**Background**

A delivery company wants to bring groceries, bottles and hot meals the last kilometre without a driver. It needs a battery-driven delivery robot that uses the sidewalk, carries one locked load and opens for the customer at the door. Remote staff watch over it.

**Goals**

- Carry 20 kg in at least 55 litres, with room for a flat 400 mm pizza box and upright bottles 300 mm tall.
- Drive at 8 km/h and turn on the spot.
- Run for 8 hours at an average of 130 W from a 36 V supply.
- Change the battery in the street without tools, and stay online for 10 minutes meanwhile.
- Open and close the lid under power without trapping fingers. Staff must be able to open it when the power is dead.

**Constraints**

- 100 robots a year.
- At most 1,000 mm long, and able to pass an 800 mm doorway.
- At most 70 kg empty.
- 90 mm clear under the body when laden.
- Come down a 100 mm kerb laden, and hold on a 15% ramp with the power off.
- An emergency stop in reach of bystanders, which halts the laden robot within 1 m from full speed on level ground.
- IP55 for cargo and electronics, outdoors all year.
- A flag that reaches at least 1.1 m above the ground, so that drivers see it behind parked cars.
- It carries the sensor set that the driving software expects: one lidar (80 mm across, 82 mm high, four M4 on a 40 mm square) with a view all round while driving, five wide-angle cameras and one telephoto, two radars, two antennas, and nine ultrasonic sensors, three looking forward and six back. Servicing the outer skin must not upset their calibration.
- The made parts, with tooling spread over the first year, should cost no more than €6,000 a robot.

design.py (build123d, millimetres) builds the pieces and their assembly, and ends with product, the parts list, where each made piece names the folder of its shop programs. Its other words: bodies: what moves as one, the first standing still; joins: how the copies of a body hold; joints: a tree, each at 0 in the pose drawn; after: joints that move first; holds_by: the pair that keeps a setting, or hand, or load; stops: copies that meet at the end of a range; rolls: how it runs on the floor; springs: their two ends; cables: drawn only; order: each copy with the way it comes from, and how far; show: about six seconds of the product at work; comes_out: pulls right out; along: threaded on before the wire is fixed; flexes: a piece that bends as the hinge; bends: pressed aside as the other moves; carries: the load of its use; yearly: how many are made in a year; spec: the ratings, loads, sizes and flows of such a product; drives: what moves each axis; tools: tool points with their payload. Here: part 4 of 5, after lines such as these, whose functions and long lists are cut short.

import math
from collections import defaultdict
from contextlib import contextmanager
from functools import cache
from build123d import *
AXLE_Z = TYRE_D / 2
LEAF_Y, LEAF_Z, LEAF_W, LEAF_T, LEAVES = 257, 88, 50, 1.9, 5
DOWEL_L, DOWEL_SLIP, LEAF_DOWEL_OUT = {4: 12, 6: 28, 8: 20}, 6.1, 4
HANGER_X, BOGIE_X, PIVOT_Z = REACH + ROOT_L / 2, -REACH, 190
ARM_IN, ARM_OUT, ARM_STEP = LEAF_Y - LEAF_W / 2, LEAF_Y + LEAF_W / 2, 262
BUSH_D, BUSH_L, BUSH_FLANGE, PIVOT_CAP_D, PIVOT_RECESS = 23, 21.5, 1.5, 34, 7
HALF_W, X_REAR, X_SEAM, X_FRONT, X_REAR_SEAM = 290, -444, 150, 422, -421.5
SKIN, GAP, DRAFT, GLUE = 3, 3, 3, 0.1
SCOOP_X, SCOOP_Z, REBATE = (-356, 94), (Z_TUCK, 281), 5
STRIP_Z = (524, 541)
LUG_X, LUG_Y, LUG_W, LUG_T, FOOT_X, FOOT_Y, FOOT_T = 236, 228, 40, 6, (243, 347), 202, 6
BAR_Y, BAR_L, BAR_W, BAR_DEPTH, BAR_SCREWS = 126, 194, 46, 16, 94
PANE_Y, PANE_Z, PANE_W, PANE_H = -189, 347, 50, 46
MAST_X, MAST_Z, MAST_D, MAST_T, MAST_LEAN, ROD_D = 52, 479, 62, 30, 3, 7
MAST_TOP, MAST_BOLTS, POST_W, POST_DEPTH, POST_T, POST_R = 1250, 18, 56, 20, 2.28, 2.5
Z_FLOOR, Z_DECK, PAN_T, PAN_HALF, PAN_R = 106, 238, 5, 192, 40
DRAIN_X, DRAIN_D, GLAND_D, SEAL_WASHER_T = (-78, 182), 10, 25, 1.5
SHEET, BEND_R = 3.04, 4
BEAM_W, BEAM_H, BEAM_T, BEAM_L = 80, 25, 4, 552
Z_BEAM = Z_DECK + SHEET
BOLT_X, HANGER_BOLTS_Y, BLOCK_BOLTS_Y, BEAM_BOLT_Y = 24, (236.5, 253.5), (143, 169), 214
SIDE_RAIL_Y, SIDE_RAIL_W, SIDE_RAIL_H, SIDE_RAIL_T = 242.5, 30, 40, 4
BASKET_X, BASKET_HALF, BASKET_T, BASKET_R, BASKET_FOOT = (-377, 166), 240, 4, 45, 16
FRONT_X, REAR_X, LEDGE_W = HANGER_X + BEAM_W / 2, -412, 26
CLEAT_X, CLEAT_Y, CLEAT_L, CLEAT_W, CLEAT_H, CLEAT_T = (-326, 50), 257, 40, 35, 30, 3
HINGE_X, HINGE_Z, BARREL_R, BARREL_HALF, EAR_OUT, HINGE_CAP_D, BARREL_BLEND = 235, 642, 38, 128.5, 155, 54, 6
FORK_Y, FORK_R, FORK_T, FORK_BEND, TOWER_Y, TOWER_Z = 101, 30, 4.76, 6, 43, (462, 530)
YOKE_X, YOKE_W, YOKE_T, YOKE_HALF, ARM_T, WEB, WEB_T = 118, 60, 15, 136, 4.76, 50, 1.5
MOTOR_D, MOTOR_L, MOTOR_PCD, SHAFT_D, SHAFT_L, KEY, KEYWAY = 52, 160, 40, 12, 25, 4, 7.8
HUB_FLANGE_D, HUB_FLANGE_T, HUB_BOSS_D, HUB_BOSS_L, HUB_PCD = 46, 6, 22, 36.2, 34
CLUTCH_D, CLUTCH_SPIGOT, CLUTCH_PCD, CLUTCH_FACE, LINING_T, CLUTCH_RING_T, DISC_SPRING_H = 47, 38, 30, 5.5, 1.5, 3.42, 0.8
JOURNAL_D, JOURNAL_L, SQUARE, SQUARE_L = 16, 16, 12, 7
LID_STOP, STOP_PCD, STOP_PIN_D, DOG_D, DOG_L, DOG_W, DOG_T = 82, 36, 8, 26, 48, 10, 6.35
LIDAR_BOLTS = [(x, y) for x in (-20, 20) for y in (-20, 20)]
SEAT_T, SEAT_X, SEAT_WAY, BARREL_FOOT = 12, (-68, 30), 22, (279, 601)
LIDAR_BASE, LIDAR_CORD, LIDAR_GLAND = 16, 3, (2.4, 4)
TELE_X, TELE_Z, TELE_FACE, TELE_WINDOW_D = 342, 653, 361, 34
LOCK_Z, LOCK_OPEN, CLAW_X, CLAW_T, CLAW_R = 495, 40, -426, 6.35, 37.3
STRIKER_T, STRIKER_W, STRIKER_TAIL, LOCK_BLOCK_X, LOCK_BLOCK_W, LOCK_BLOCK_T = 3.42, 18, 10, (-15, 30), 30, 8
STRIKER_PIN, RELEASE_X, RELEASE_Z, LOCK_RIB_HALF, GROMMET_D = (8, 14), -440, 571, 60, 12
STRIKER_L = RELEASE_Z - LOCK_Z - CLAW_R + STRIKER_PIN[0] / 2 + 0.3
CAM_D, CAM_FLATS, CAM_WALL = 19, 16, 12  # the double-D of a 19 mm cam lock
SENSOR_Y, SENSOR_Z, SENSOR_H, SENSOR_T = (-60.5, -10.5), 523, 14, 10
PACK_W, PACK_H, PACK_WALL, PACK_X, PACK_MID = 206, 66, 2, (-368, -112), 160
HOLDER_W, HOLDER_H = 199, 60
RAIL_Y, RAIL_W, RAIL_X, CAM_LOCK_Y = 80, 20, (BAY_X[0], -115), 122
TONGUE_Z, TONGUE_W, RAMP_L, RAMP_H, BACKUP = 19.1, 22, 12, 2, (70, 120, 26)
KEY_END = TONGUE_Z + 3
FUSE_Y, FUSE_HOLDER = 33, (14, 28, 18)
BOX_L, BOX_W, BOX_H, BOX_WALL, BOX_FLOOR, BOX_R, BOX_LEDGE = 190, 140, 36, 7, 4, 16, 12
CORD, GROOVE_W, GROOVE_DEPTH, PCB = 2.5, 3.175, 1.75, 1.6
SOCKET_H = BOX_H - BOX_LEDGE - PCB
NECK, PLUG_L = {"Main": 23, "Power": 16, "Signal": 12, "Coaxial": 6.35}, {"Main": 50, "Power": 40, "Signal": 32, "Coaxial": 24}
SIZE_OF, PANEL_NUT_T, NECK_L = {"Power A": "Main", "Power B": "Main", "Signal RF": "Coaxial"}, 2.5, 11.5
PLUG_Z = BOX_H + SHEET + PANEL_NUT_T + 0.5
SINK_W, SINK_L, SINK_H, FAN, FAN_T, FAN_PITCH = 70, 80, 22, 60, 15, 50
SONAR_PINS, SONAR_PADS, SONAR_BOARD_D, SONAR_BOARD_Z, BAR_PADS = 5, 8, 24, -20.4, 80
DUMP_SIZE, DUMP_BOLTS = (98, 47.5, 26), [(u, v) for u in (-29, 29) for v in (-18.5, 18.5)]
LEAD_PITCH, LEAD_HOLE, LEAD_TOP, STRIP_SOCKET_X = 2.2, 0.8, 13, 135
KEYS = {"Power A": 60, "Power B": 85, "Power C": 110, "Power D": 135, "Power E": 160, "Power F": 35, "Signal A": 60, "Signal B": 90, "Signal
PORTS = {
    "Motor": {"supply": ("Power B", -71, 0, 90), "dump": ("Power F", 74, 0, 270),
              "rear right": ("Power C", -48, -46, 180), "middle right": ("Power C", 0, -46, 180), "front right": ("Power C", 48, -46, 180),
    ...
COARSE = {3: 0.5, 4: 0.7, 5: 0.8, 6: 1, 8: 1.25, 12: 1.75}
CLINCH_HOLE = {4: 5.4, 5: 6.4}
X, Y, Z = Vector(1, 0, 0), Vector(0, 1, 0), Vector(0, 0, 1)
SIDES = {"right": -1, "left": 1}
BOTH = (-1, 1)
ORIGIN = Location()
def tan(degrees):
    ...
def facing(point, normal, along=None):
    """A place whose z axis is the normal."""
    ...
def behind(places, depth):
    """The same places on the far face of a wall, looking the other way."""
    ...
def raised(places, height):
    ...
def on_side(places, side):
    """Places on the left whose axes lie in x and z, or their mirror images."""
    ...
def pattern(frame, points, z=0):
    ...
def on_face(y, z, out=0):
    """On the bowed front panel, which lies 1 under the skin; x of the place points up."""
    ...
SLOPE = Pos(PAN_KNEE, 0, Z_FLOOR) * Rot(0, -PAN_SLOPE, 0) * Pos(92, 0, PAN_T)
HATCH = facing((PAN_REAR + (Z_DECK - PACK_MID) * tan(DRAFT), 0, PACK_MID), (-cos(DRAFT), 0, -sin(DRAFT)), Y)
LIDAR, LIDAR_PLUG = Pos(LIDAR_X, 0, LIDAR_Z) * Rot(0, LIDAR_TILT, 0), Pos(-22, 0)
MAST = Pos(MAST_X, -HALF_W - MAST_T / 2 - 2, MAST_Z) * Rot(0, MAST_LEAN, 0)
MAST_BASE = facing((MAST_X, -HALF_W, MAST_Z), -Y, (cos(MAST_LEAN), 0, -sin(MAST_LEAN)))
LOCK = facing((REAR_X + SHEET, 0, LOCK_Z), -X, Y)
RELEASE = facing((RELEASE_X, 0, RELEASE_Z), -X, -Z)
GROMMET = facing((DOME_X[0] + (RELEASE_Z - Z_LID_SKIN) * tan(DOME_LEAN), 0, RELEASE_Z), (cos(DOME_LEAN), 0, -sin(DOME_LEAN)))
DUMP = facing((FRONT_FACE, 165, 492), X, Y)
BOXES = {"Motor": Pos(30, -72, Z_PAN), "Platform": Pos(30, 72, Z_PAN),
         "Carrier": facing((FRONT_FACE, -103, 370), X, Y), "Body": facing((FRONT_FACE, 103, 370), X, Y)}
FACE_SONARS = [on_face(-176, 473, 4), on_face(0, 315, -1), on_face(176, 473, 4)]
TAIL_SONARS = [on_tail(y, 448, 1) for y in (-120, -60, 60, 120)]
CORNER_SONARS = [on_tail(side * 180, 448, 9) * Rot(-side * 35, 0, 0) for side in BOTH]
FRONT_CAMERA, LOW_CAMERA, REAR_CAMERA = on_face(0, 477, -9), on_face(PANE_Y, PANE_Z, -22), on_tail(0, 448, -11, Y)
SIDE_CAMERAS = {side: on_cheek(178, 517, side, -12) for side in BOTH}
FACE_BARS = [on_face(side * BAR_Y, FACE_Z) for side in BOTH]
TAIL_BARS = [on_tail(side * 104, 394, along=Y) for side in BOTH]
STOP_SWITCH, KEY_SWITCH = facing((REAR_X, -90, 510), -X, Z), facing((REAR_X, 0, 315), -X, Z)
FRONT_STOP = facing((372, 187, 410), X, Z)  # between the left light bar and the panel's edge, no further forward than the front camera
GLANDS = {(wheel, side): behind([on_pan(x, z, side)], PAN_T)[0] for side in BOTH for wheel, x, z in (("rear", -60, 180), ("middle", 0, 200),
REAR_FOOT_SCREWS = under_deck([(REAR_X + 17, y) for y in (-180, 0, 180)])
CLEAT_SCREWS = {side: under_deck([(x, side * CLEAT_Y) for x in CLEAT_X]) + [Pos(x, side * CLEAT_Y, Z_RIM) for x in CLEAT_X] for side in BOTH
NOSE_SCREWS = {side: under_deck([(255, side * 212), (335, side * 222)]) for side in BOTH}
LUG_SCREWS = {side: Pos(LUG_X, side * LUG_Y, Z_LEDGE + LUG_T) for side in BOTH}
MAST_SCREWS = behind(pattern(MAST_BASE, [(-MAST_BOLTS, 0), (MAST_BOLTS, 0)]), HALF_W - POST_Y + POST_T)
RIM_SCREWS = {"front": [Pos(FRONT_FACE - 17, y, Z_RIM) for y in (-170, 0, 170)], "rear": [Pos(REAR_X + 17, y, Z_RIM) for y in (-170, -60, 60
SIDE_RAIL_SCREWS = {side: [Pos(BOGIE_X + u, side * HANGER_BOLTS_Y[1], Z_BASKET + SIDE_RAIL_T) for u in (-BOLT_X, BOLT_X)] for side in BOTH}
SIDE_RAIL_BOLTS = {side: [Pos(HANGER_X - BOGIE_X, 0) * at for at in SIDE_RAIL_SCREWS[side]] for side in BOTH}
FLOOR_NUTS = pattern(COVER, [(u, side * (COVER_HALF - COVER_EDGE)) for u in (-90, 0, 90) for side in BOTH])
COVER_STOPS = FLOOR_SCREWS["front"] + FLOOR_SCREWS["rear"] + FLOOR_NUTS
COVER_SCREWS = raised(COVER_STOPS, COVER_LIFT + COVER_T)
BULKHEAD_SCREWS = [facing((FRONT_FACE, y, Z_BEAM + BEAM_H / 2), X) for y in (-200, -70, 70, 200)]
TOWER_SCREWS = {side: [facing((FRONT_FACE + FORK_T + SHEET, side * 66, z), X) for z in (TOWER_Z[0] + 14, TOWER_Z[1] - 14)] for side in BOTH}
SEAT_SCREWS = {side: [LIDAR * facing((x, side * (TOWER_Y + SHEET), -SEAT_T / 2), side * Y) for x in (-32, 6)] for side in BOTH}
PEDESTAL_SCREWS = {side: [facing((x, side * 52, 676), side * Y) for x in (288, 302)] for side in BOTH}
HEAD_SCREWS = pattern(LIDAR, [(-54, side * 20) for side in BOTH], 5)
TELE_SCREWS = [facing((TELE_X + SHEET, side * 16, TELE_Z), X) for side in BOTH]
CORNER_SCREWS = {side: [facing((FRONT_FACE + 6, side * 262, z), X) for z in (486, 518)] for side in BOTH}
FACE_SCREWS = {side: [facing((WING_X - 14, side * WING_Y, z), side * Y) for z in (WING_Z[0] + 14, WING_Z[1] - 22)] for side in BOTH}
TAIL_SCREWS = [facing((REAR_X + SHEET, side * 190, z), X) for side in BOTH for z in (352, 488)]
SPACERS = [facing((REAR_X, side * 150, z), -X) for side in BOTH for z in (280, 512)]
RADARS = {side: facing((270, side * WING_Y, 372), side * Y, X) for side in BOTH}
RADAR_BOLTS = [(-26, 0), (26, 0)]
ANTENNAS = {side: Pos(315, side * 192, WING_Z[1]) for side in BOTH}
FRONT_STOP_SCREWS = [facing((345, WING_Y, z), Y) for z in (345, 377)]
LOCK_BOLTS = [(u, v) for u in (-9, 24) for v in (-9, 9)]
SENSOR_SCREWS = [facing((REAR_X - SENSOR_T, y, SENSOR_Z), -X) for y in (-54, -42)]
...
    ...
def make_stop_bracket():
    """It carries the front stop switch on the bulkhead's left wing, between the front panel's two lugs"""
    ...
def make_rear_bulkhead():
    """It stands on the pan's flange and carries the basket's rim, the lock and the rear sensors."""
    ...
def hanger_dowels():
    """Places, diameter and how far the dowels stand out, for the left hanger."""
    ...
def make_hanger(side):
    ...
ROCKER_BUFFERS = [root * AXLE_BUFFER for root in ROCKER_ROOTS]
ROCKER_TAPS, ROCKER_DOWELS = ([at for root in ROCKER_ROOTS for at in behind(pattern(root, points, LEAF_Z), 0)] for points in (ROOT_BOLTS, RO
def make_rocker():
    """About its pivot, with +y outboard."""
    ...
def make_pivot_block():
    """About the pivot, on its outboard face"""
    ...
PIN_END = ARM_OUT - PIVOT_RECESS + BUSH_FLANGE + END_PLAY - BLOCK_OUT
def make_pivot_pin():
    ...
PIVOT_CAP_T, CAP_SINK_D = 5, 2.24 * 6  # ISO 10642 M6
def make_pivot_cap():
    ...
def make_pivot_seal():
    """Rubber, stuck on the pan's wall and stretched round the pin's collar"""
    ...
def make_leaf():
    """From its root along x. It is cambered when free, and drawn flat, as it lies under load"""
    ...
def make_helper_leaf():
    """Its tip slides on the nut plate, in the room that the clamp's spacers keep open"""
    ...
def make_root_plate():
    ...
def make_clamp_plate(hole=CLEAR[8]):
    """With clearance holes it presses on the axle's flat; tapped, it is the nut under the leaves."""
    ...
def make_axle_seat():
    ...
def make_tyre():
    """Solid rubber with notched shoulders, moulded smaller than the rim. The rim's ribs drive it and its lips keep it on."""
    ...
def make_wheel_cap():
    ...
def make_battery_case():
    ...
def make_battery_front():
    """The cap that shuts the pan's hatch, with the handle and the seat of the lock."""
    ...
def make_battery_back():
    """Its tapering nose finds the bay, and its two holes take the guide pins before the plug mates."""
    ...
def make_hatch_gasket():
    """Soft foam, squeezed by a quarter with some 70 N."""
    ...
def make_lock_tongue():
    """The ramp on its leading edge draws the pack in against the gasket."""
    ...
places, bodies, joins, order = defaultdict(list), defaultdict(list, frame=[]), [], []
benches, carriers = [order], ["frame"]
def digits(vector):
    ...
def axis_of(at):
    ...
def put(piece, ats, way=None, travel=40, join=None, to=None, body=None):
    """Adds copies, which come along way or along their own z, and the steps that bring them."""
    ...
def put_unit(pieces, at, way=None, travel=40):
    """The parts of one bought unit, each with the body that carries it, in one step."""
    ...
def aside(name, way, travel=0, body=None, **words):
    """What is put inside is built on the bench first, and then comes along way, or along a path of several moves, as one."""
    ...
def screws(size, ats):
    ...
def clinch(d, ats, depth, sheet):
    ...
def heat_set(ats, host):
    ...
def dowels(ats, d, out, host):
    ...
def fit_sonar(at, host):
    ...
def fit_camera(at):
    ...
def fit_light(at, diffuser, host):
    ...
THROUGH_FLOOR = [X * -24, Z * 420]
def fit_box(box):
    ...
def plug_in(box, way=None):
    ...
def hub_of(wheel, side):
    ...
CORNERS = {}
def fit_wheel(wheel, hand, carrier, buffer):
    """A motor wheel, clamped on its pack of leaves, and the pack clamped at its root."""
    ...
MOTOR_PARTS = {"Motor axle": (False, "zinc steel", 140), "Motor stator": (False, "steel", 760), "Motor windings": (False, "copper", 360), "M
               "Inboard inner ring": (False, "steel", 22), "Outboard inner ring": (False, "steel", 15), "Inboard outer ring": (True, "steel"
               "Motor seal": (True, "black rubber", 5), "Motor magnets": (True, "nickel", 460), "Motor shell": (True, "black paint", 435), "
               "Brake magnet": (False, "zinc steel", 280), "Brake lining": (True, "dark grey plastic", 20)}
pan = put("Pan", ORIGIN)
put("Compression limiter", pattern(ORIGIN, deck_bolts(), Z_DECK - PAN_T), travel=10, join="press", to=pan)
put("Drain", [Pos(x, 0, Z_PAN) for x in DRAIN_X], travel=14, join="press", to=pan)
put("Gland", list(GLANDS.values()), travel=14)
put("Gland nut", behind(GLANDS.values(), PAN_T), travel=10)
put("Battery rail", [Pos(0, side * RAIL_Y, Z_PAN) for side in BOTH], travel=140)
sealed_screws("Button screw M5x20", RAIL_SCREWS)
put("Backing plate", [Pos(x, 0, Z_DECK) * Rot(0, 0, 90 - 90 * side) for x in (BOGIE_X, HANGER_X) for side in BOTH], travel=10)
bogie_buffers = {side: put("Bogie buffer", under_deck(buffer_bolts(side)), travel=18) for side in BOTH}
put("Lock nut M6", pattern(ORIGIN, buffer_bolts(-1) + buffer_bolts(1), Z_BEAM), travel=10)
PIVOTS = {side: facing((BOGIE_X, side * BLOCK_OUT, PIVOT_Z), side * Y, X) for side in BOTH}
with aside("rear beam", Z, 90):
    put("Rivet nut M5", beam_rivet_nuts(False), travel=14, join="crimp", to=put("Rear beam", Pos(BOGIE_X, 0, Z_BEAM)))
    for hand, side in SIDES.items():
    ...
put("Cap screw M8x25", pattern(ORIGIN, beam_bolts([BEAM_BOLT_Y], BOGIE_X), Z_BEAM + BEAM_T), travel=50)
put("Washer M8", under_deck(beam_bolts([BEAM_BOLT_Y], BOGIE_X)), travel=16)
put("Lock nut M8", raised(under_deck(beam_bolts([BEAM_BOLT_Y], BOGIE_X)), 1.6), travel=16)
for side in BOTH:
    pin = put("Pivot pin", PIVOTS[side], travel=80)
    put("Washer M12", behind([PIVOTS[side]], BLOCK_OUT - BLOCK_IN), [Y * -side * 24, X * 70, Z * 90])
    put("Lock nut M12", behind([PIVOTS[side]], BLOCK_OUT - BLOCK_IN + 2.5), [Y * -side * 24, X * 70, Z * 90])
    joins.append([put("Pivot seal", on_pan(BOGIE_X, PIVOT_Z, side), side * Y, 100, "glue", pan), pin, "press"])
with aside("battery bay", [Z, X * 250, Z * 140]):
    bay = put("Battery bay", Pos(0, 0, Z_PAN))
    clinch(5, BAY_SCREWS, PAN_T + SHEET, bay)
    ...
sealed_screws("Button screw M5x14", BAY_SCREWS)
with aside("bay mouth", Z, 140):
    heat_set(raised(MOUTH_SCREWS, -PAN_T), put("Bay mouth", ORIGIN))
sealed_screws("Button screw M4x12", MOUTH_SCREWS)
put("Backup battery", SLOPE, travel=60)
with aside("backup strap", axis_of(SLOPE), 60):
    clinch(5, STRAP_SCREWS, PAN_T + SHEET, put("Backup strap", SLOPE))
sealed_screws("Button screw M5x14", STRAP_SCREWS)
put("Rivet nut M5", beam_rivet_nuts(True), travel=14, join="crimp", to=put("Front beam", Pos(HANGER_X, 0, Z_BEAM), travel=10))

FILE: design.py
for hand, side in SIDES.items():
    with aside(f"{hand} bogie", side * Y, 70, f"{hand} bogie"):
        at = Pos(BOGIE_X, side * LEAF_Y, PIVOT_Z) * Rot(0, 0, 90 - 90 * side)
        rocker = put("Rocker", at)
        dowels([at * seat for seat in ROCKER_DOWELS], 4, LEAF_DOWEL_OUT, rocker)
        buffers = put("Buffer", [at * seat for seat in ROCKER_BUFFERS[::side]], travel=18)
        seats = [facing((BOGIE_X, side * ARM_IN, PIVOT_Z), -side * Y), facing((BOGIE_X, side * (ARM_OUT - PIVOT_RECESS), PIVOT_Z), side * Y)]
        put("Bogie bush", seats, travel=30, join="press", to=rocker)
        for wheel, buffer in zip(("middle", "rear"), buffers):
            fit_wheel(wheel, hand, f"{hand} bogie", buffer)
    put("Pivot cap", PIVOTS[side] * Pos(0, 0, PIN_END), travel=10)
    screws("Countersunk screw M6x16", PIVOTS[side] * Pos(0, 0, PIN_END + PIVOT_CAP_T))
    with aside(f"{hand} hanger", -Z, 30):
        hanger = put(f"{hand.title()} hanger", ORIGIN)
        for seats, d, out in hanger_dowels():
            dowels(on_side(seats, side), d, out, hanger)
        buffer = put("Buffer", on_side([FRONT_BUFFER], side)[0], travel=18)
    put("Cap screw M8x25", pattern(ORIGIN, [p for p in beam_bolts(HANGER_BOLTS_Y[:1], HANGER_X) if p[1] * side > 0], Z_BEAM + BEAM_T), travel=50)
    put("Beam sleeve", raised(SIDE_RAIL_BOLTS[side], BEAM_T - BEAM_H - SIDE_RAIL_T), travel=25)
    put(f"{hand.title()} side rail", ORIGIN, travel=10)
    screws("Cap screw M8x50", SIDE_RAIL_BOLTS[side])
    screws("Button screw M5x14", SIDE_RAIL_SCREWS[side])
    fit_wheel("front", hand, "frame", buffer)

# The battery; its lock's tongue is set from inside the pan
CAM_LOCK = HATCH * Pos(CAM_LOCK_Y, 0, 14)
with aside("battery", -X, 300, "battery"):
    case = put("Battery case", Pos(0, 0, PACK_MID))
    put("Cells", Pos(PACK_X[0] + 16, 0, PACK_MID - (PACK_H - HOLDER_H) / 2 + PACK_WALL + GLUE), -X, 240, "glue", case)
    with aside("battery back", X, 20):
        back = put("Battery back", ORIGIN, join="glue", to=case)
        put("Battery plug", facing((PACK_X[1] + 4, 0, PACK_MID), X, Y), -X, 25, "glue", back)
        put("Fuse holder", facing((PACK_X[1] + 4, FUSE_Y, PACK_MID), X, Y), X, 25, "glue", back)
    with aside("battery front", -X, 20):
        front = put("Battery front", ORIGIN, join="glue", to=case)
        put("Hatch gasket", HATCH, -axis_of(HATCH), 40, "glue", front)
        cam_lock = put_unit([("Cam lock", "battery"), ("Cam lock plug", "battery key")], CAM_LOCK, travel=25)
        put("Cam lock nut", behind([CAM_LOCK], CAM_WALL), travel=12)
put("Lock tongue", CAM_LOCK * Pos(0, 0, -TONGUE_Z), [axis_of(HATCH) * -4.5, Z * 120], body="battery key")
put("Large washer M4", behind([CAM_LOCK], TONGUE_Z + STRIKER_T), [axis_of(HATCH) * -80, Z * 120], body="battery key")
put("Button screw M4x8", behind([CAM_LOCK], TONGUE_Z + STRIKER_T + 1), [axis_of(HATCH) * -80, Z * 120], body="battery key")

# Bulkheads and basket; the pan's boxes go in, and come out, through the basket's floor
with aside("rear bulkhead", Z, 20):
    sheet = put("Rear bulkhead", ORIGIN)
    clinch(5, RIM_SCREWS["rear"], BASKET_T + SHEET, sheet)
    clinch(5, REAR_FOOT_SCREWS, PAN_T + SHEET, sheet)
    clinch(5, SPACERS, SHEET, sheet)
    clinch(4, SENSOR_SCREWS, SENSOR_T + SHEET, sheet)
    put("Spacer", SPACERS, travel=10)
    lock_motor = put_unit([("Lock motor", "frame"), ("Lock motor shaft", "claw")], LOCK, X, 30)
    put("Lock block", LOCK * Pos(0, 0, SHEET + LOCK_BLOCK_T), travel=25)
    screws("Button screw M3x16", pattern(LOCK, LOCK_BOLTS, SHEET + LOCK_BLOCK_T))
    put("Stop switch", STOP_SWITCH, travel=30)
    put("Key switch", KEY_SWITCH, travel=30)
    put("Switch nut", behind([STOP_SWITCH, KEY_SWITCH], SHEET), travel=25)
    with aside("rear sensors", -X, 20):
        panel = put("Rear sensor panel", ORIGIN)
        heat_set(raised(TAIL_SCREWS, -SHEET), panel)
        for at in TAIL_BARS:
            fit_light(at, "Tail lens", panel)
        for at in TAIL_SONARS + CORNER_SONARS:
            fit_sonar(at, panel)
        fit_camera(REAR_CAMERA)
    screws("Button screw M4x10", TAIL_SCREWS)
screws("Button screw M5x12", REAR_FOOT_SCREWS)
with aside("front bulkhead", X, 30):
    sheet = put("Front bulkhead", ORIGIN)
    clinch(5, RIM_SCREWS["front"], BASKET_T + SHEET, sheet)
    clinch(4, pattern(DUMP, DUMP_BOLTS), SHEET, sheet)
    put("Brake resistor", DUMP)  # on heat paste
    screws("Button screw M4x10", pattern(DUMP, DUMP_BOLTS, SHEET))
    for side in BOTH:
        clinch(5, TOWER_SCREWS[side], 2 * SHEET + FORK_T, sheet)
        clinch(5, [LUG_SCREWS[side]], LUG_T + SHEET, sheet)
        clinch(4, CORNER_SCREWS[side], 6 + SHEET, sheet)
        put("Radar", RADARS[side], travel=15)
        screws("Button screw M4x10", behind(pattern(RADARS[side], RADAR_BOLTS), SHEET))
        put("Antenna", ANTENNAS[side], travel=15)
        put("Antenna nut", behind([ANTENNAS[side]], SHEET), travel=12)
    for box in ("Carrier", "Body"):
        fit_box(box)
screws("Button screw M5x14", BULKHEAD_SCREWS)
basket = put("Basket", ORIGIN, travel=290)
put("Rivet nut M5", FLOOR_NUTS, travel=14, join="crimp", to=basket)
screws("Button screw M5x12", RIM_SCREWS["front"] + RIM_SCREWS["rear"])
for box in ("Motor", "Platform"):
    fit_box(box)
for box in ("Motor", "Platform"):
    plug_in(box, [Z * 14, *THROUGH_FLOOR])
put("Cover gasket", ORIGIN, travel=290, join="glue", to=basket)
put("Cover spacer", COVER_STOPS, travel=5)
cover = put("Floor cover", ORIGIN, travel=290)
put("Seal screw", COVER_SCREWS, travel=18)
put("Liner", ORIGIN, travel=290, join="rests", to=cover)

# Hinge, lidar and front sensors
with aside("hinge fork", X, 30):
    put("Hinge fork", ORIGIN)
    lid_motor = put_unit([("Lid motor", "frame"), ("Lid motor shaft", "lid")], FORKS[-1], Y, 30)
    with aside("idle housing", -Y, 10):
        housing = put("Idle housing", FORKS[1])
        stop_pins = dowels(behind(pattern(FORKS[1], STOP_PINS), IDLE_L), STOP_PIN_D, DOWEL_L[STOP_PIN_D] - IDLE_L, housing)
    put("Idle bush", FORKS[1] * Pos(0, 0, IDLE_FACE), travel=16, join="press", to=housing)
    for side in BOTH:
        screws("Button screw M5x14", pattern(FORKS[side], MOTOR_BOLTS, FORK_T))
with aside("lidar tower", X, 140):
    put("Lidar seat", LIDAR)
    put_unit([("Lidar", "frame"), ("Lidar window", "frame"), ("Lidar top", "frame")], LIDAR, travel=15)
    put("Telephoto bracket", ORIGIN, -axis_of(LIDAR), 10)
    screws("Button screw M4x20", behind(pattern(LIDAR, LIDAR_BOLTS[:2]), SEAT_T) + behind(pattern(LIDAR, LIDAR_BOLTS[2:]), SEAT_T + SHEET))
    put("Telephoto camera", facing((TELE_X, 0, TELE_Z), X, Y), -X, 16)
    screws("Button screw M3x8", TELE_SCREWS)
    for hand, side in SIDES.items():
        with aside(f"{hand} tower side", side * Y, 20):
            clinch(4, PEDESTAL_SCREWS[side], 52 - TOWER_Y, put(f"{hand.title()} tower side", ORIGIN))
        screws("Button screw M4x12", SEAT_SCREWS[side])
screws("Button screw M5x16", TOWER_SCREWS[-1] + TOWER_SCREWS[1])
for box in ("Carrier", "Body"):
    plug_in(box)
with aside("front stop", [Y * -10, X * 150]):
    clinch(4, FRONT_STOP_SCREWS, 2 * SHEET, put("Stop bracket", ORIGIN))
    put("Stop switch", FRONT_STOP, travel=30)
    put("Switch nut", behind([FRONT_STOP], SHEET), travel=25)
screws("Button screw M4x10", FRONT_STOP_SCREWS)
with aside("front sensors", X, 50):
    panel = put("Front panel", ORIGIN)
    heat_set(raised(FACE_SCREWS[-1] + FACE_SCREWS[1], -SHEET), panel)
    put("Camera pane", on_face(PANE_Y, PANE_Z, -3), travel=10, join="glue", to=panel)
    for at in FACE_BARS:
        fit_light(at, "Diffuser", panel)
    for at in FACE_SONARS:
        fit_sonar(at, panel)
    for at in (FRONT_CAMERA, LOW_CAMERA):
        fit_camera(at)
screws("Button screw M4x10", FACE_SCREWS[-1] + FACE_SCREWS[1])
for hand, side in SIDES.items():
    with aside(f"{hand} corner", side * Y, 50):
        put(f"{hand.title()} corner insert", ORIGIN)
        fit_camera(SIDE_CAMERAS[side])
    screws("Button screw M4x12", CORNER_SCREWS[side])

# Outer panels
for hand, side in SIDES.items():
    with aside(f"{hand} side", side * Y, 80):
        panel = put(f"{hand.title()} side panel", ORIGIN)
        strip = Pos(0, 0, sum(STRIP_Z) / 2) * Rot(90 - 90 * side, 0, 0)
        put("Lead plug", strip * STRIP_SOCKET, travel=8, join="snap", to=put("Light strip", strip, side * Y, 20, "glue", panel))
        cleats = []
        for k, at in enumerate(CLEAT_SCREWS[side]):
            grip, up = (BASKET_T, Z) if k >= len(CLEAT_X) else (PAN_T, -Z)
            with aside(f"{hand} cleat {k + 1}", -side * Y, 20):
                cleats.append(put("Cleat", facing(at.position - up * grip, up, X * side * up.Z), join="glue", to=panel))
                clinch(5, [at], grip + CLEAT_T, cleats[-1])
        if hand == "right":
            mast_base = put("Mast base", MAST_BASE)
            put("Mast plate", MAST_BASE * Pos(0, 0, -SKIN), Y, 10)
            post = put("Mast post", ORIGIN, [Y * 5, X * -80, Y * 40])
            joins += [[post, cleat, "glue"] for cleat in cleats[1::2]]
            screws("Button screw M5x20", MAST_SCREWS)
    screws("Button screw M5x12", CLEAT_SCREWS[side])
put("Lid seal", ORIGIN, travel=10, join="glue", to=basket)

# The nose, held at top and bottom; with the lid open it comes off alone
with aside("nose", X, 290):
    nose = put("Nose", ORIGIN)
    put("Gutter", ORIGIN, -Z, 30, "glue", nose)
    for hand, side in SIDES.items():
        with aside(f"{hand} grille", Vector(-0.2, -side, 0).normalized(), 30):
            heat_set(raised(NOSE_SCREWS[side], -PAN_T), put(f"{hand.title()} grille", ORIGIN, join="glue", to=nose))
        put(f"{hand.title()} nose bracket", ORIGIN, Vector(0, -side, -1).normalized(), 30, "glue", nose)
        edge = put(f"{hand.title()} safety edge", ORIGIN, -X, 30, "glue", nose)
        put("Lead plug", on_side([EDGE_SOCKET], side)[0], travel=8, join="snap", to=edge)
screws("Button screw M4x12", NOSE_SCREWS[-1] + NOSE_SCREWS[1])
screws("Button screw M5x14", list(LUG_SCREWS.values()))

# The lid; the claw goes over its striker's pin before the rear panel goes on
with aside("lid", [Vector(-8, 0, 3), Z * 160], body="lid"):
    lid = put("Lid", ORIGIN)
    with aside("yoke", -Z, 80):
        web = put("Lid web", ORIGIN, -Z, 10, "glue", put("Yoke bar", ORIGIN, join="glue", to=lid))
        for side in BOTH:
            put("Hinge arm" if side > 0 else "Drive arm", Pos(0, YOKE_HALF if side > 0 else -YOKE_HALF - ARM_T), side * Y, 10)
            screws("Button screw M5x16", YOKE_SCREWS[side])
    dam = put("Lid dam", ORIGIN, -Z, 80, "glue", lid)
    rib = put("Lock rib", ORIGIN, [X * 5, Z * -80], join="glue", to=lid)
    release = put_unit([("Cam lock", "lid"), ("Cam lock plug", "lid key")], RELEASE, travel=25)
    put("Cam lock nut", behind([RELEASE], CAM_WALL), [X * 11, Z * -40])
    with aside("striker", [X * 4.5, Z * -40], body="lid key"):
        striker = put("Striker", RELEASE * Pos(0, 0, -TONGUE_Z))
        put("Striker pin", RELEASE * Pos(STRIKER_L, 0, -TONGUE_Z - STRIKER_T), travel=16, join="weld", to=striker)
    put("Large washer M4", behind([RELEASE], TONGUE_Z + STRIKER_T), travel=70, body="lid key")
    put("Button screw M4x8", behind([RELEASE], TONGUE_Z + STRIKER_T + 1), travel=70, body="lid key")
    with aside("lid skin", -Z, 80):
        inner = put("Lid skin", ORIGIN, join="glue", to=lid)
        put("Grommet", GROMMET, travel=10, join="press", to=inner)
    joins += [[inner, other, "glue"] for other in (web, dam, rib)]
    for hand, side in SIDES.items():
        put(f"{hand.title()} hinge ear", ORIGIN, side * Y, 30, "glue", lid)
carriers.append("lid")
put("Idle hub", HUBS[1], travel=70)
screws("Button screw M4x10", pattern(HUBS[1], HUB_BOLTS, HUB_FLANGE_T))
CLUTCH_RING = HUBS[-1] * Pos(0, 0, -ARM_T - LINING_T)
put("Clutch ring", CLUTCH_RING, [Y * 4.8, Z * 60], join="glue", to=put("Clutch lining", CLUTCH_RING, [Y * 7, Z * 60]))
with aside("drive hub", -Y, 70):
    put("Clutch lining", HUBS[-1], Y, 40, "glue", put("Drive hub", HUBS[-1]))
put("Disc spring", pattern(HUBS[-1], CLUTCH_BOLTS, CLUTCH_FACE), travel=20)
screws("Button screw M4x16", pattern(HUBS[-1], CLUTCH_BOLTS, CLUTCH_FACE + DISC_SPRING_H))  # set by a spring balance at the lid's edge
for hand, side in SIDES.items():
    put("Hinge cap", facing((HINGE_X, side * (EAR_OUT - 2.5), HINGE_Z), side * Y, -Z), travel=10, join="snap", to=f"{hand.title()} hinge ear-1")
DOG = HUBS[1] * Pos(0, 0, -HUB_BOSS_L - JOURNAL_L)
dog = put("Stop dog", DOG, [Y * -12, Z * 60])
put("Set screw M3x6", DOG * DOG_SCREW * Pos(0, 0, 6 - (DOG_D - SQUARE) / 2), travel=10)
carriers.pop()
put("Lid sensor", ORIGIN, -X, 45)
screws("Button screw M4x16", SENSOR_SCREWS)
put("Claw", facing((CLAW_X, 0, LOCK_Z), X, Y), -X, 12, body="claw")
put("Set screw M3x6", facing((CLAW_X, 0, LOCK_Z - 8.5), -Z), [Z * -8, Y * 25, Z * 20, X * -40], body="claw")
put("Pedestal", ORIGIN, travel=230)
screws("Button screw M4x12", PEDESTAL_SCREWS[-1] + PEDESTAL_SCREWS[1])
put("Lidar seal", LIDAR * Pos(0, 0, LIDAR_BASE), travel=80, join="press", to="Lidar-1")
with aside("head", axis_of(LIDAR), 220):
    put("Telephoto pane", facing((TELE_FACE - 2, 0, TELE_Z), X), travel=12, join="glue", to=put("Head", ORIGIN))
put("Sealing washer M4", HEAD_SCREWS, travel=40)
put("Button screw M4x16", raised(HEAD_SCREWS, SEAL_WASHER_T), travel=40)

# Rear panel and mast
put("Rear panel", ORIGIN, -X, 40)
screws("Button screw M5x12", raised(SPACERS, REAR_X - X_REAR))

with aside("mast", axis_of(MAST), 50):
    mast = put("Mast rod", MAST, join="glue", to=mast_base)
    put("Mast boot", MAST, -axis_of(MAST), 180, "glue", mast)
    put("Flag", MAST * Pos(0, 0, MAST_TOP - MAST_Z), travel=170, join="glue", to=mast)


# ---------------------------------------------------------------- harness


def lead(d, *way, body="frame", moving=0):
    """A cable through corner points, each corner rounded to over three diameters; its first points may ride on another body."""
    way = [Vector(p) for p in way]
    runs = [(b - a).normalized() for a, b in zip(way, way[1:])]
    points = [(way[0], runs[0])]
    for corner, before, after in zip(way[1:], runs, runs[1:]):
        back = 3.05 * d * tan(before.get_angle(after) / 2)
        points += [(corner - before * back, before), (corner + after * back, after)]
    points.append((way[-1], runs[-1]))
    return {"d": d, "finish": "black rubber", "through": [[body if k < moving else "frame", digits(p), digits(run)] for k, (p, run) in enumerate(points)]}


def spot(at, z, u=0, v=0):
    return (at * Pos(u, v, z)).position


def out_of(at, z, run, u=0, v=0):
    """A cable's end on a device, and its first corner."""
    return spot(at, z, u, v), spot(at, z + run, u, v)


def into(box, port, level):
    """The last corner and the end of a cable on its plug; level is z in the pan and x in the nose."""
    kind, u, v, *_ = PORTS[box][port]
    tip = spot(BOXES[box], PLUG_Z + PLUG_L[size_of(kind)], u, v)
    return Vector(tip.X, tip.Y, level) if box in ("Motor", "Platform") else Vector(level, tip.Y, tip.Z), tip


def motor_lead(name, corner):
    """Out of the axle, in a slack loop beside the spring, through the gland and up to its plug. A bogie's leads loop past its pivot."""
    wheel, side = corner["wheel"], corner["side"]
    hub, gland = hub_of(wheel, side), GLANDS[wheel, side]
    outside, x = spot(gland, -33), hub.position.X
    loop, lane, level = {"rear": ([(-190, 94), (-150, 150)], 47, 243), "middle": ([(-100, 94), (-100, 203)], 47, 254), "front": ([(204, 94)], 56, 226)}[wheel]
    turn = spot(gland, lane)
    return lead(6.5, spot(hub, -5), (x, side * 207, AXLE_Z), *((u, side * (218 if wheel == "middle" else 207), z) for u, z in loop), outside, turn, (turn.X, turn.Y, level),
                *into("Motor", name, level), body=f"{name} axle", moving=3)


def from_rear(y, level=228):
    """Down behind the basket and forward over the battery."""
    return [(-393, y, 278), (-345, y, level), (-60, y, level)]


def to_nose(y, x):
    return [(215, y, 228), (x, y, 262)]


def round_wing(side, x, y, z):
    """From the basket's front corner, under the bulkhead's ear and over its wing."""
    return [(x, side * y, z), (232, side * 246, z)]


def sonar_end(at, run, row):
    return out_of(at, SONAR_BOARD_Z - PCB - LEAD_TOP, -run, 0, row * SONAR_PADS)


def sonar_link(first, second, *between, run=12):
    return lead(3.5, *sonar_end(first, run, 1), *between, *sonar_end(second, run, -1)[::-1])


BOARD_BACK = -BAR_DEPTH - PCB - LEAD_TOP

# VBAT: 36 V from the main pack, behind the pack's own 58 V 40 A fuse, over 60 A plugs and 6 mm2 leads. Six wheels at their rated point and all else take 36 A.
# The platform board measures it and has the wheels' controllers hold it to 38 A, so all six give their peak torque only up to 1.2 km/h.
# LOGIC: VBAT or, while the pack is out, the 21.6 V backup pack (5 A fuse, charged at 0.1 A), up to 4 A, behind the transistor that the key switch works.
# PERMIT: VBAT through a 3 A fuse and the two stop switches in series. It lifts all seven brakes and keeps VMOT on.
# VMOT: VBAT behind four 60 V transistors, 34 A at most, for the wheels and, behind a 5 A fuse, for the lid and the lock.
# So either stop switch, a lost pack or over 45 V on VBAT cut the pack off from all eight drives, and springs apply the brakes: 18 N m hold the laden robot on 18 %.
# Until the wheels stand, their controllers live on what the motors generate and add up to 5 N m each: from 8 km/h the laden robot stops in 0.5 m, and on 18 % in 1.1 m.
# In service the motors brake. The pack is charged to 41 V to leave room for that; from 42.5 V on VMOT a chopper on the motor board switches in the brake resistor (16 A, 670 W).
# Wheel motors (1.3 N m/A: 5.4 A rated, 10 A peak), their brakes (0.33 A, held at a third), Hall sensors, encoders and thermistors: motor board, one cable each.
# Lid motor (3 A opening, 0.64 A closing) with brake and encoders, lock motor (0.5 A) with angle sensor, lid sensor, safety edges, lights (12 V): body board.
# The lid closes its last 30 degrees at 20 a second and opens again if a safety edge is pressed; after its clutch has slipped, the lid sensor sets its zero anew.
# Lidar (Ethernet), cameras (USB), radars (CAN) and fan, all 12 V, and the antennas: carrier board, which also makes the computer's 5 V.
# Ultrasonic sensors (12 V, two one-wire chains), stop switches and key switch: platform board.
# The leads are bundled and tied to beams and bulkheads, which is not drawn
cables = [
    *(motor_lead(name, corner) for name, corner in CORNERS.items()),
    *(lead(5, (*a, PACK_MID), (*b, PACK_MID), body="battery", moving=2) for a, b in (
        ((PACK_X[0] + 232, -8), (PACK_X[1] - 3, -8)), ((PACK_X[0] + 232, FUSE_Y), (PACK_X[1] + 4 - FUSE_HOLDER[2], FUSE_Y)),
        ((PACK_X[1] - 5.5, FUSE_Y - FUSE_HOLDER[0] / 2), (PACK_X[1] - 5.5, 8)))),
    lead(11, *out_of(DOCK, 16, 48), (-25, 0, 252), *into("Platform", "battery", 252)),
    lead(11, *into("Platform", "motors", 238)[::-1], *into("Motor", "supply", 238)),
    lead(7, *out_of(DUMP, DUMP_SIZE[2], 81, -26), (308, 139, 240), (235, -50, 218), *into("Motor", "dump", 218)),
    lead(5, spot(SLOPE, BACKUP[2] / 2, -BACKUP[0] / 2, 45), spot(SLOPE, BACKUP[2] / 2, -60, 45), (215, 80, 212), *into("Platform", "backup", 212)),
    lead(6, *into("Platform", "computer", 217)[::-1], (240, 20, 223), (305, -29, 250), *into("Carrier", "supply", 305)),
    lead(6, *into("Platform", "body", 213)[::-1], (240, 45, 210), (305, 53, 250), *into("Body", "supply", 305)),
    lead(4, spot(STOP_SWITCH, -19, -9), (-393, -90, 475), (-386, -90, 455), (-386, -80, 340), *from_rear(-80, 210), (-20, 70, 228), *into("Platform", "stop", 228)),
    lead(4, spot(FRONT_STOP, -19, -9), (353, 187, 330), (340, 165, 212), (330, 71, 215), *into("Platform", "front stop", 218)),
    lead(4, spot(KEY_SWITCH, -19, -9), *from_rear(0, 210)[:2], (-60, 20, 210), *into("Platform", "key", 210)),
    lead(3.5, *sonar_end(FACE_SONARS[1], 20, -1), (366, 8, 262), (300, 110, 222), *into("Platform", "front sonars", 222)),
    sonar_link(FACE_SONARS[1], FACE_SONARS[0], (364, -40, 440), run=16),
    sonar_link(FACE_SONARS[0], FACE_SONARS[2], (362, 0, 505)),
    lead(3.5, *sonar_end(CORNER_SONARS[1], 36, 1), (-386, 140, 400), *from_rear(106, 214), (-10, 140, 214), *into("Platform", "rear sonars", 214)),
    *(sonar_link(a, b) for a, b in zip(TAIL_SONARS[::2], TAIL_SONARS[1::2])),
    sonar_link(TAIL_SONARS[1], TAIL_SONARS[2], (-397, 0, 462)),
    *(lead(3.5, *sonar_end(inner, 12, side), (-397, side * 120, 418), (-397, side * 146, 418), *sonar_end(outer, 24, -side)[::-1]) for side, inner, outer in zip(BOTH, TAIL_SONARS[::3], CORNER_SONARS)),
    lead(6, *out_of(LIDAR * LIDAR_PLUG, -8, -30), (290, -10, 470), *into("Carrier", "lidar", 296)),
    lead(4, (TELE_X - 26, 0, TELE_Z), (300, 0, TELE_Z), (303, 5, 470), *into("Carrier", "telephoto", 308)),
    lead(4, *out_of(FRONT_CAMERA, -20, -47), *into("Carrier", "front camera", 345)),
    lead(4, *out_of(LOW_CAMERA, -20, -20), *into("Carrier", "low camera", 322)),
    lead(4, *out_of(SIDE_CAMERAS[-1], -20, -15), *round_wing(-1, 175, 242, 456), (292, -157, 456), *into("Carrier", "right camera", 292)),
    lead(4, *out_of(SIDE_CAMERAS[1], -20, -15), *round_wing(1, 175, 242, 456), (325, 100, 456), (325, -27, 456), *into("Carrier", "left camera", 325)),
    lead(4, *out_of(REAR_CAMERA, -20, -19), (-393, -40, 380), *from_rear(-92)[:2], *to_nose(-92, 290), *into("Carrier", "rear camera", 290)),
    lead(4, *out_of(RADARS[-1], -10, -15), (303, -205, 372), *into("Carrier", "right radar", 303)),
    lead(4, *out_of(RADARS[1], -10, -15), (335, 205, 372), (328, 100, 350), *into("Carrier", "left radar", 335)),
    lead(3, *out_of(ANTENNAS[-1], -13, -22), *into("Carrier", "right antenna", 296)),
    lead(3, *out_of(ANTENNAS[1], -13, -12), (318, 120, 432), (318, -70, 432), *into("Carrier", "left antenna", 318)),
    lead(3, *out_of(BOXES["Carrier"], BOX_H + SHEET + SINK_H + FAN_T, 16, -26, 18), *into("Carrier", "fan", 293)),
    lead(5, spot(FORKS[-1], 7 - MOTOR_L, 0, -18), (HINGE_X, 52, 560), (300, 52, 480), *into("Body", "lid motor", 300)),
    lead(4, spot(LOCK, -12.2, 75), spot(LOCK, -12.2, 92), *from_rear(92), (100, 20, 236), (215, 20, 234), (290, 103, 262), *into("Body", "lock", 290)),
    lead(3, *((REAR_X - SENSOR_T / 2, y, z) for y, z in ((SENSOR_Y[0], SENSOR_Z), (-71, SENSOR_Z), (-71, 464))), (-386, -71, 464), (-386, 80, 340), *from_rear(80, 234), *to_nose(150, 290), *into("Body", "lid sensor", 290)),
    lead(3.5, *out_of(TAIL_BARS[1], BOARD_BACK, -19, BAR_PADS), (-393, 120, 330), *from_rear(120, 234), *to_nose(128, 290), *into("Body", "tail lights", 290)),
    lead(3.5, *out_of(TAIL_BARS[1], BOARD_BACK, -12, -BAR_PADS), *out_of(TAIL_BARS[0], BOARD_BACK, -12, BAR_PADS)[::-1]),
    *(lead(3.5, *out_of(at, BOARD_BACK, -17, -BAR_PADS), *into("Body", f"{hand} bar", 350)) for hand, at in zip(SIDES, FACE_BARS)),
    *(lead(3, *out_of(on_side([EDGE_SOCKET], side)[0], LEAD_TOP, 50), (312, side * 150, 505), (312, y, 470), *into("Body", f"{hand} edge", 300)) for (hand, side), y in zip(SIDES.items(), (103, 122))),
    *(lead(3.5, *out_of(side_holes(side)[0][0], GLUE - REBATE - LEAD_TOP, -12), *round_wing(side, STRIP_SOCKET_X, 260, 448), (288, side * 185, 448), (284, y, 448), *into("Body", f"{hand} strip", 288))
      for (hand, side), y in zip(SIDES.items(), (78, 153))),
]


# ---------------------------------------------------------------- parts list


def made(material, finish, folder=None):
    return {"material": material, "finish": finish, **({"folder": folder} if folder else {})}


def bought(name, finish, grams=None, *threads, **words):
    return {"bought": name, "finish": finish, **({"grams": grams} if grams else {}), **({"threads": list(threads)} if threads else {}), **words}


def thread(male, d, pitch, z0, z1, u=0, v=0):
    return {"male": male, "d": d, "pitch": pitch, "from": [u, v, z0], "to": [u, v, z1]}


def tapped_at(points, d, z0, z1):
    return [thread(False, d, COARSE[d], z0, z1, u, v) for u, v in points]


def both_hands(piece, entry):
    return {f"{hand.title()} {piece}": entry for hand in SIDES}


def connector(kind, half, *span):
    size = size_of(kind)
    (name, pitch), use = THREADS[size], f"code {kind[-1]}, {RATINGS.get(kind) or RATINGS[size]}" if KEYS[kind] else "SMA, coaxial 50 ohm"
    return bought(f"circular {half} {name}, IP67, {use}", "black plastic" if half == "plug" and KEYS[kind] else "nickel", CONNECTOR_GRAMS[size], thread(half == "socket", NECK[size], pitch, *span))


def fastener(name):
    """A4 stainless; the larger ones are blackened."""
    kind, _, size = name.split()
    standard = {"Cap": "ISO4762", "Button": "ISO7380", "Countersunk": "ISO10642", "Set": "ISO4026", "Tapping": "TAPPING"}[kind]
    return bought(f"{standard} {size}", "blackened steel" if "M8" in size or "M6" in size else "stainless steel", material="stainless steel 316")


SHELL, PRINTED_WHITE, PRINTED_DARK, PRINTED_BLACK = made("ASA", "white plastic"), made("PA12", "white paint"), made("PA12", "#3a3c42 paint"), made("PA12", "black plastic")

BENT, BAR, BLACK_BAR = made("aluminium 5052-H32", "aluminium"), made("aluminium 6061-T6", "aluminium"), made("aluminium 6061-T6", "black paint")
CLAMP, STAINLESS, BOARD = made("structural steel S355", "black paint"), made("stainless steel 304", "stainless steel"), made("FR4", "green plastic")
LEAF = made("spring steel", "black paint")
WHEEL_MOTOR = "hub motor 36 V 155 W, 7 N m at 212 rpm, 1.3 N m/A, direct drive, IP67, with spring-applied brake of 3 N m, Hall sensors, encoder and bearings 6203 and 6202"
LID_MOTOR = "planetary gear motor 52 mm 36 V 60 W 100:1 with spring-applied brake, motor encoder and absolute encoder on its output"
LOCK_MOTOR = "worm gear motor 36 V 6 W 10 rpm with absolute angle sensor on its output"
RATINGS = {"Main": "2 poles of 60 A and 3 of 5 A", "Power": "3 poles of 20 A and 10 of 2 A", "Signal A": "8 poles, 2 A", "Signal B": "5 poles, 4 A", "Signal C": "4 poles, 4 A"}
THREADS = {size: ("1/4-36", 0.706) if size == "Coaxial" else (f"M{d} x 1", 1) for size, d in NECK.items()}
CONNECTOR_GRAMS, NUT_GRAMS = {"Main": 60, "Power": 25, "Signal": 13, "Coaxial": 5}, {"Main": 4, "Power": 2, "Signal": 2, "Coaxial": 0.5}
LIDAR_UNIT, CAM_LOCK_UNIT = "lidar, 64 beams, 12 V 10 W, Gigabit Ethernet", "cam lock 19 x 16 double-D, quarter turn, with wing handle and pin tumblers"

pieces = {
    "Pan": made("ASA", "black plastic"), "Basket": made("ASA", "light grey plastic"), "Floor cover": BENT, "Liner": made("felt", "grey felt"),
    "Nose": SHELL, "Rear panel": SHELL, "Lid": SHELL, "Lid skin": made("ASA", "light grey plastic"), **both_hands("side panel", SHELL),
    "Pedestal": PRINTED_WHITE, "Head": PRINTED_WHITE, "Hinge cap": PRINTED_WHITE, **both_hands("hinge ear", PRINTED_WHITE),
    "Front panel": PRINTED_DARK, "Rear sensor panel": PRINTED_DARK, **both_hands("corner insert", made("PA12", "#26262a paint")), **both_hands("grille", PRINTED_BLACK),
    "Diffuser": made("acrylic", "white plastic"), "Tail lens": made("acrylic", "red plastic", "diffuser"),
    "Camera pane": made("acrylic", "#14142a plastic"), "Telephoto pane": made("acrylic", "#101014 plastic"),
    "Sonar collar": made("rubber EPDM", "black rubber"), "Sonar cup": made("PA12", "#55575e plastic"), "Cleat": made("aluminium 6063-T6", "aluminium"),
    "Mast base": BLACK_BAR, "Mast boot": PRINTED_BLACK, "Mast plate": BAR, "Mast post": BENT,
    "Gutter": PRINTED_BLACK, **both_hands("nose bracket", PRINTED_BLACK), "Lock rib": PRINTED_BLACK, "Drive arm": STAINLESS, "Clutch ring": STAINLESS, "Leaf spacer": STAINLESS,
    "Front beam": BAR, "Rear beam": BAR, "Backing plate": BAR, "Front bulkhead": BENT, "Rear bulkhead": BENT,
    "Hinge fork": BENT, **both_hands("tower side", BENT), "Telephoto bracket": BENT, "Stop bracket": BENT, "Lidar seat": BAR, "Yoke bar": BAR, "Lid web": made("aluminium 6063-T6", "aluminium"),
    "Lock block": BAR, "Hinge arm": STAINLESS,
    "Drive hub": made("aluminium 7075-T6", "aluminium"), "Idle hub": made("stainless steel 303", "stainless steel"), "Idle housing": BAR, "Claw": STAINLESS, "Striker": STAINLESS,
    **both_hands("hanger", BLACK_BAR), "Rocker": BLACK_BAR, "Pivot block": BAR, "Pivot pin": made("alloy steel 42CrMo4", "nickel"), "Pivot cap": BLACK_BAR, "Pivot seal": made("rubber EPDM", "black rubber"),
    "Leaf": LEAF, "Helper leaf": LEAF, "Root plate": CLAMP, "Axle plate": CLAMP, "Nut plate": CLAMP, "Axle seat": BLACK_BAR,
    "Tyre": made("rubber NR", "black rubber"), "Wheel cap": made("ASA", "#1c1c1e plastic"),
    "Battery case": made("aluminium 6063-T6", "aluminium"), "Battery front": PRINTED_BLACK, "Battery back": PRINTED_BLACK, "Hatch gasket": made("foam", "black foam"),
    "Lock tongue": STAINLESS, "Battery bay": BENT, "Battery rail": made("acetal (POM)", "white plastic"), "Backup strap": BENT,
    "Box": BAR, "Heat bar": BAR, "Heat sink": made("aluminium 6063-T6", "aluminium"), **{f"{box} lid": BENT for box in BOXES},
    **{f"{board} board": BOARD for board in (*BOXES, "Light", "Sonar")},
    **both_hands("side rail", BAR), "Cover gasket": made("foam", "black foam"), "Lid dam": made("ASA", "light grey plastic"), "Stop dog": STAINLESS, "Bay mouth": PRINTED_BLACK, "Leaf shim": STAINLESS,
    **{piece: bought(WHEEL_MOTOR, finish, grams) for piece, (_, finish, grams) in MOTOR_PARTS.items()},
    "Lid motor": bought(LID_MOTOR, "steel", 1400, *tapped_at(MOTOR_BOLTS, 5, 0, -12)), "Lid motor shaft": bought(LID_MOTOR, "steel", 40),
    "Lock motor": bought(LOCK_MOTOR, "zinc", 180, *tapped_at(LOCK_BOLTS, 3, 0, -7)), "Lock motor shaft": bought(LOCK_MOTOR, "steel", 7),
    "Lidar": bought(LIDAR_UNIT, "aluminium", 200, *tapped_at(LIDAR_BOLTS, 4, 0, 10)), "Lidar window": bought(LIDAR_UNIT, "#0a1430 plastic", 220), "Lidar top": bought(LIDAR_UNIT, "aluminium", 50),
    "Fisheye camera": bought("fisheye camera module, 190 degrees, H.264 over USB 2.0, 12 V 1 W, IP67", "black plastic", 30),
    "Telephoto camera": bought("telephoto camera module, H.264 over USB 2.0, 12 V 1 W, IP67", "black plastic", 60, *tapped_at([(-16, 0), (16, 0)], 3, 0, -7)),
    "Radar": bought("radar 77 GHz, 12 V 3 W, CAN", "black plastic", 130, *tapped_at(RADAR_BOLTS, 4, 0, 9)),
    "Antenna": bought("GNSS (active, 3 to 5 V) and LTE puck antenna, stud M12", "black plastic", 45, thread(True, 12, 1, 0, -13)), "Antenna nut": bought("ISO4035 M12x1", "stainless steel"),
    "Sonar transducer": bought("ultrasonic transducer 40 kHz, sealed, 14 mm", "#8a8c94 paint", 3),
    "Light strip": bought("LED strip in silicone, blue, 12 V 4 W, with moulded socket", "#8f9cff plastic", 55),
    "Stop switch": bought("emergency stop switch 22 mm, mushroom 40 mm, twist to release, 48 V DC 5 A, IP67", "red plastic", 60, thread(True, 22, 1, 0, -14)),
    "Key switch": bought("key switch 22 mm, 48 V DC 1 A, IP67", "black plastic", 45, thread(True, 22, 1, 0, -14)),
    "Lid sensor": bought("inductive proximity sensor 50 x 14 x 10, flush, range 6 mm on all metals (factor 1), 12 V, IP67", "black plastic", 12),
    "Switch nut": bought("panel nut M22 x 1", "nickel", 7, thread(False, 22, 1, 0, 4)),
    "Cells": bought("lithium-ion cell block 10S9P, 36 V 30 Ah, with protection board and thermistor", "#3d7fc4 plastic", 4700),
    "Backup battery": bought("lithium-ion pack 6S1P, 21.6 V 3 Ah, with protection board and thermistor, in a sealed case, IP67", "#3d7fc4 plastic", 370),
    "Battery plug": bought("blind-mate battery plug, keyed, 60 A", "black plastic", 20),
    "Battery socket": bought("blind-mate battery socket, floating, keyed, 60 A", "black plastic", 35, *tapped_at(DOCK_BOLTS, 4, 0, 8)),
    "Cam lock": bought(CAM_LOCK_UNIT, "chrome", 26, thread(True, 19, 1, 0, -19)), "Cam lock plug": bought(CAM_LOCK_UNIT, "chrome", 55, thread(False, 4, 0.7, -KEY_END, 8 - KEY_END)),
    "Guide pin": bought("locating pin 8 x 27, taper nose, with hexagon and stud M6", "stainless steel", 15, thread(True, 6, 1, 0, -12), material="stainless steel 303"),
    "Cam lock nut": bought("panel nut M19 x 1", "nickel", 4, thread(False, 19, 1, 0, 4)),
    "Motor driver": bought("bridge driver DRV8432, 52 V, 7 A, 12 A peak", "black plastic", 2), "Thermal pad": bought("thermal gap pad 2.5 mm, very soft, 6 W/mK", "grey rubber", 1.2, material="silicone"),
    "Compute module": bought("compute module Jetson Xavier NX, 5 V 20 W, with socket, heat spreader and thermal pad", "aluminium", 160), "Fan": bought("fan 60 x 15, 12 V 2 W, IP55", "black plastic", 35),
    **{f"{kind} socket": connector(kind, "socket", SOCKET_H + SHEET, SOCKET_H + SHEET + NECK_L) for kind in KEYS},
    **{f"{size} nut": bought(f"panel nut {name}", "nickel", NUT_GRAMS[size], thread(False, NECK[size], pitch, 0, PANEL_NUT_T)) for size, (name, pitch) in THREADS.items()},
    **{f"{kind} plug": connector(kind, "plug", 0, 8.5) for kind in KEYS},
    "Fuse holder": bought("sealed panel fuse holder with blade fuse 58 V 40 A", "black plastic", 18),
    "Brake resistor": bought("aluminium-housed brake resistor 2.7 ohm, 150 W, 750 W for 5 s, with thermostat, IP65", "aluminium", 180),
    **both_hands("safety edge", bought("miniature safety edge 6 x 7, EPDM, 8k2, IP67, with moulded socket", "black rubber", 14, material="rubber EPDM")),
    "Clutch lining": bought("friction washer 38.2 x 47 x 1.5 for torque limiters, friction 0.3", "dark grey plastic", 1.7, material="phenolic laminate"),
    "Disc spring": bought("disc spring 12 x 4.2 x 0.6, EN 16983", "blackened steel", 0.5, material="spring steel"),
    "Striker pin": bought("ISO2338 {}x{}".format(*STRIKER_PIN), "stainless steel", material="stainless steel 304"),
    "Grommet": bought("blind grommet for a 12 mm hole", "black rubber", 1, material="rubber EPDM"),
    "Lidar seal": bought("O-ring 75 x 3, EPDM 50 Shore A", "black rubber", 2, material="rubber EPDM"),
    **{f"Lead {half}": bought(f"wire-to-board {half}, 3 poles, sealed, keyed and latching, 3 A", "black plastic", 0.4, material="PA6") for half in ("socket", "plug")},
    "Gland": bought("cable gland M25 x 1.5, long thread, with slit insert for 6.5 mm, IP67", "black plastic", 16, thread(True, GLAND_D, 1.5, 0, -12), material="PA6"),
    "Gland nut": bought("gland nut M25 x 1.5", "black plastic", 2.5, thread(False, GLAND_D, 1.5, 0, 5), material="PA6"),
    "Box seal": bought("closed-cell silicone sponge cord 2.5, spliced", "black foam", 1.5, material="foam"),
    "Drain": bought("duckbill drain valve for a 10 mm hole", "black rubber", 0.6, material="rubber EPDM"),
    "Beam sleeve": bought("spacer sleeve 8.4 x 12 x 21", "stainless steel", 9.5, material="stainless steel 304"),
    "Cover spacer": bought("spacer ring 5.3 x 10 x 2", "stainless steel", 0.9, material="stainless steel 304"),
    "Large washer M4": bought("large washer M4, 4.3 x 12 x 1, ISO 7093", "stainless steel", 0.8, material="stainless steel 304"),
    "Seal screw": bought("self-sealing button screw M5 x 16, with an O-ring under its head", "stainless steel", 3, thread(True, 5, 0.8, 0, -16), material="stainless steel 316"),
    "Compression limiter": bought("compression limiter 8.4 x 12 x 5, knurled", "stainless steel", 2.3, material="stainless steel 304"),
    **{f"Sealing washer M{d}": bought(f"bonded sealing washer M{d}, stainless with EPDM lip", "stainless steel", 0.8, material="stainless steel 304") for d in (4, 5)},
    "Lid seal": bought("D seal 10 x 9.5, closed-cell EPDM sponge ASTM D1056 2A0, self-adhesive, spliced", "black foam", 30, material="foam"),
    "Buffer": bought("rubber buffer 25 x 15 with stud M6", "black rubber", 18, thread(True, 6, 1, 0, -16), material="rubber NR"),
    "Bogie buffer": bought("rubber buffer 25 x 25, 70 Shore A, with stud M6", "black rubber", 24, thread(True, 6, 1, 0, -16), material="rubber NR"),
    "Bogie bush": bought("flanged polymer bush 20 x 23 x 21.5", "dark grey plastic", 3.8, material="acetal (POM)"),
    "Idle bush": bought("flanged polymer bush 16 x 18 x 15", "dark grey plastic", 1.4, material="acetal (POM)"),
    "Mast rod": bought("glass-fibre rod 7 x 780", "black plastic", 58), "Flag": bought("pennant 220 x 150 with sleeve", "red fabric", 12, material="fabric"),
    "Spacer": bought("hexagon spacer M5 x 29, male and female", "stainless steel", 18, thread(True, 5, 0.8, 0, -8), thread(False, 5, 0.8, 29, 17)),
    "Rivet nut M5": bought("rivet nut M5, knurled, flush head", "stainless steel", 1.7, thread(False, 5, 0.8, 0, -12)),
    "Insert M4": bought("INSERT M4x8", "brass"), **{f"Clinch nut M{d}": bought(f"CLINCH M{d}", "stainless steel") for d in CLINCH_HOLE},
    **{f"Lock nut M{d}": bought(f"ISO7040 M{d}", "stainless steel") for d in (6, 8, 12)}, **{f"Washer M{d}": bought(f"ISO7089 M{d}", "stainless steel") for d in (8, 12)},
    **{f"Dowel {d}": bought(f"ISO2338 {d}x{length}", "stainless steel") for d, length in DOWEL_L.items()},
    **{name: fastener(name) for name in places if " screw " in name},
}
pieces = {name: entry if "bought" in entry else {"folder": name.lower().replace(" ", "_"), **entry} for name, entry in pieces.items()}


def copies(piece, part):
    return [at * part for at in places[piece]]


if __name__ == "__main__":
    assembly = Compound(children=[
        *copies("Pan", make_pan()),  # Pan
        *copies("Basket", make_basket()),  # Basket
        *copies("Floor cover", make_floor_cover()),  # Floor cover
        *copies("Liner", make_liner()),  # Liner
        *copies("Nose", make_nose()),  # Nose
        *copies("Gutter", make_gutter()),  # Gutter
        *copies("Right nose bracket", make_nose_bracket(-1)),  # Right nose bracket
        *copies("Left nose bracket", make_nose_bracket(1)),  # Left nose bracket
        *copies("Right safety edge", make_safety_edge(-1)),  # Right safety edge
        *copies("Left safety edge", make_safety_edge(1)),  # Left safety edge
        *copies("Rear panel", make_rear_panel()),  # Rear panel
        *copies("Lid", make_lid()),  # Lid
        *copies("Lid skin", make_lid_skin()),  # Lid skin
        *copies("Lock rib", make_lock_rib()),  # Lock rib
        *copies("Right side panel", make_side_panel(-1)),  # Right side panel
        *copies("Left side panel", make_side_panel(1)),  # Left side panel
        *copies("Pedestal", make_pedestal()),  # Pedestal
        *copies("Head", make_head()),  # Head
        *copies("Hinge cap", make_hinge_cap()),  # Hinge cap
        *copies("Right hinge ear", make_hinge_ear(-1)),  # Right hinge ear
        *copies("Left hinge ear", make_hinge_ear(1)),  # Left hinge ear
        *copies("Front panel", make_front_panel()),  # Front panel
        *copies("Rear sensor panel", make_rear_sensor_panel()),  # Rear sensor panel
        *copies("Right corner insert", make_corner_insert(-1)),  # Right corner insert
        *copies("Left corner insert", make_corner_insert(1)),  # Left corner insert
        *copies("Right grille", make_grille(-1)),  # Right grille
        *copies("Left grille", make_grille(1)),  # Left grille
        *copies("Diffuser", make_diffuser()),  # Diffuser
        *copies("Tail lens", make_diffuser()),  # Tail lens
        *copies("Camera pane", make_camera_pane()),  # Camera pane
        *copies("Telephoto pane", make_telephoto_pane()),  # Telephoto pane
        *copies("Sonar collar", make_sonar_collar()),  # Sonar collar
        *copies("Sonar cup", make_sonar_cup()),  # Sonar cup
        *copies("Cleat", make_cleat()),  # Cleat
        *copies("Mast base", make_mast_base()),  # Mast base
        *copies("Mast boot", make_mast_boot()),  # Mast boot
        *copies("Mast plate", make_mast_plate()),  # Mast plate
        *copies("Mast post", make_mast_post()),  # Mast post
        *copies("Front beam", make_beam(True)),  # Front beam
        *copies("Rear beam", make_beam(False)),  # Rear beam
        *copies("Backing plate", make_backing_plate()),  # Backing plate
        *copies("Front bulkhead", make_front_bulkhead()),  # Front bulkhead
        *copies("Rear bulkhead", make_rear_bulkhead()),  # Rear bulkhead
        *copies("Hinge fork", make_hinge_fork()),  # Hinge fork
        *copies("Right tower side", make_tower_side(-1)),  # Right tower side
        *copies("Left tower side", make_tower_side(1)),  # Left tower side
        *copies("Telephoto bracket", make_telephoto_bracket()),  # Telephoto bracket
        *copies("Stop bracket", make_stop_bracket()),  # Stop bracket
        *copies("Lidar seat", make_lidar_seat()),  # Lidar seat
        *copies("Yoke bar", make_yoke_bar()),  # Yoke bar
        *copies("Lid web", make_lid_web()),  # Lid web
        *copies("Lock block", make_lock_block()),  # Lock block
        *copies("Hinge arm", make_hinge_arm()),  # Hinge arm
        *copies("Drive arm", make_hinge_arm(clutch=True)),  # Drive arm
        *copies("Drive hub", make_hinge_hub()),  # Drive hub
        *copies("Idle hub", make_hinge_hub(IDLE_JOURNAL)),  # Idle hub
        *copies("Idle housing", make_idle_housing()),  # Idle housing
        *copies("Claw", make_claw()),  # Claw
        *copies("Striker", make_striker()),  # Striker
        *copies("Right hanger", make_hanger(-1)),  # Right hanger
        *copies("Left hanger", make_hanger(1)),  # Left hanger
        *copies("Rocker", make_rocker()),  # Rocker
        *copies("Pivot block", make_pivot_block()),  # Pivot block
        *copies("Pivot pin", make_pivot_pin()),  # Pivot pin
        *copies("Pivot cap", make_pivot_cap()),  # Pivot cap
        *copies("Pivot seal", make_pivot_seal()),  # Pivot seal
        *copies("Leaf", make_leaf()),  # Leaf
        *copies("Helper leaf", make_helper_leaf()),  # Helper leaf
        *copies("Root plate", make_root_plate()),  # Root plate
        *copies("Axle plate", make_clamp_plate()),  # Axle plate
        *copies("Nut plate", make_clamp_plate(8)),  # Nut plate
        *copies("Axle seat", make_axle_seat()),  # Axle seat
        *copies("Tyre", make_tyre()),  # Tyre
        *copies("Wheel cap", make_wheel_cap()),  # Wheel cap
        *copies("Battery case", make_battery_case()),  # Battery case
        *copies("Battery front", make_battery_front()),  # Battery front
        *copies("Battery back", make_battery_back()),  # Battery back
        *copies("Hatch gasket", make_hatch_gasket()),  # Hatch gasket
        *copies("Lock tongue", make_lock_tongue()),  # Lock tongue
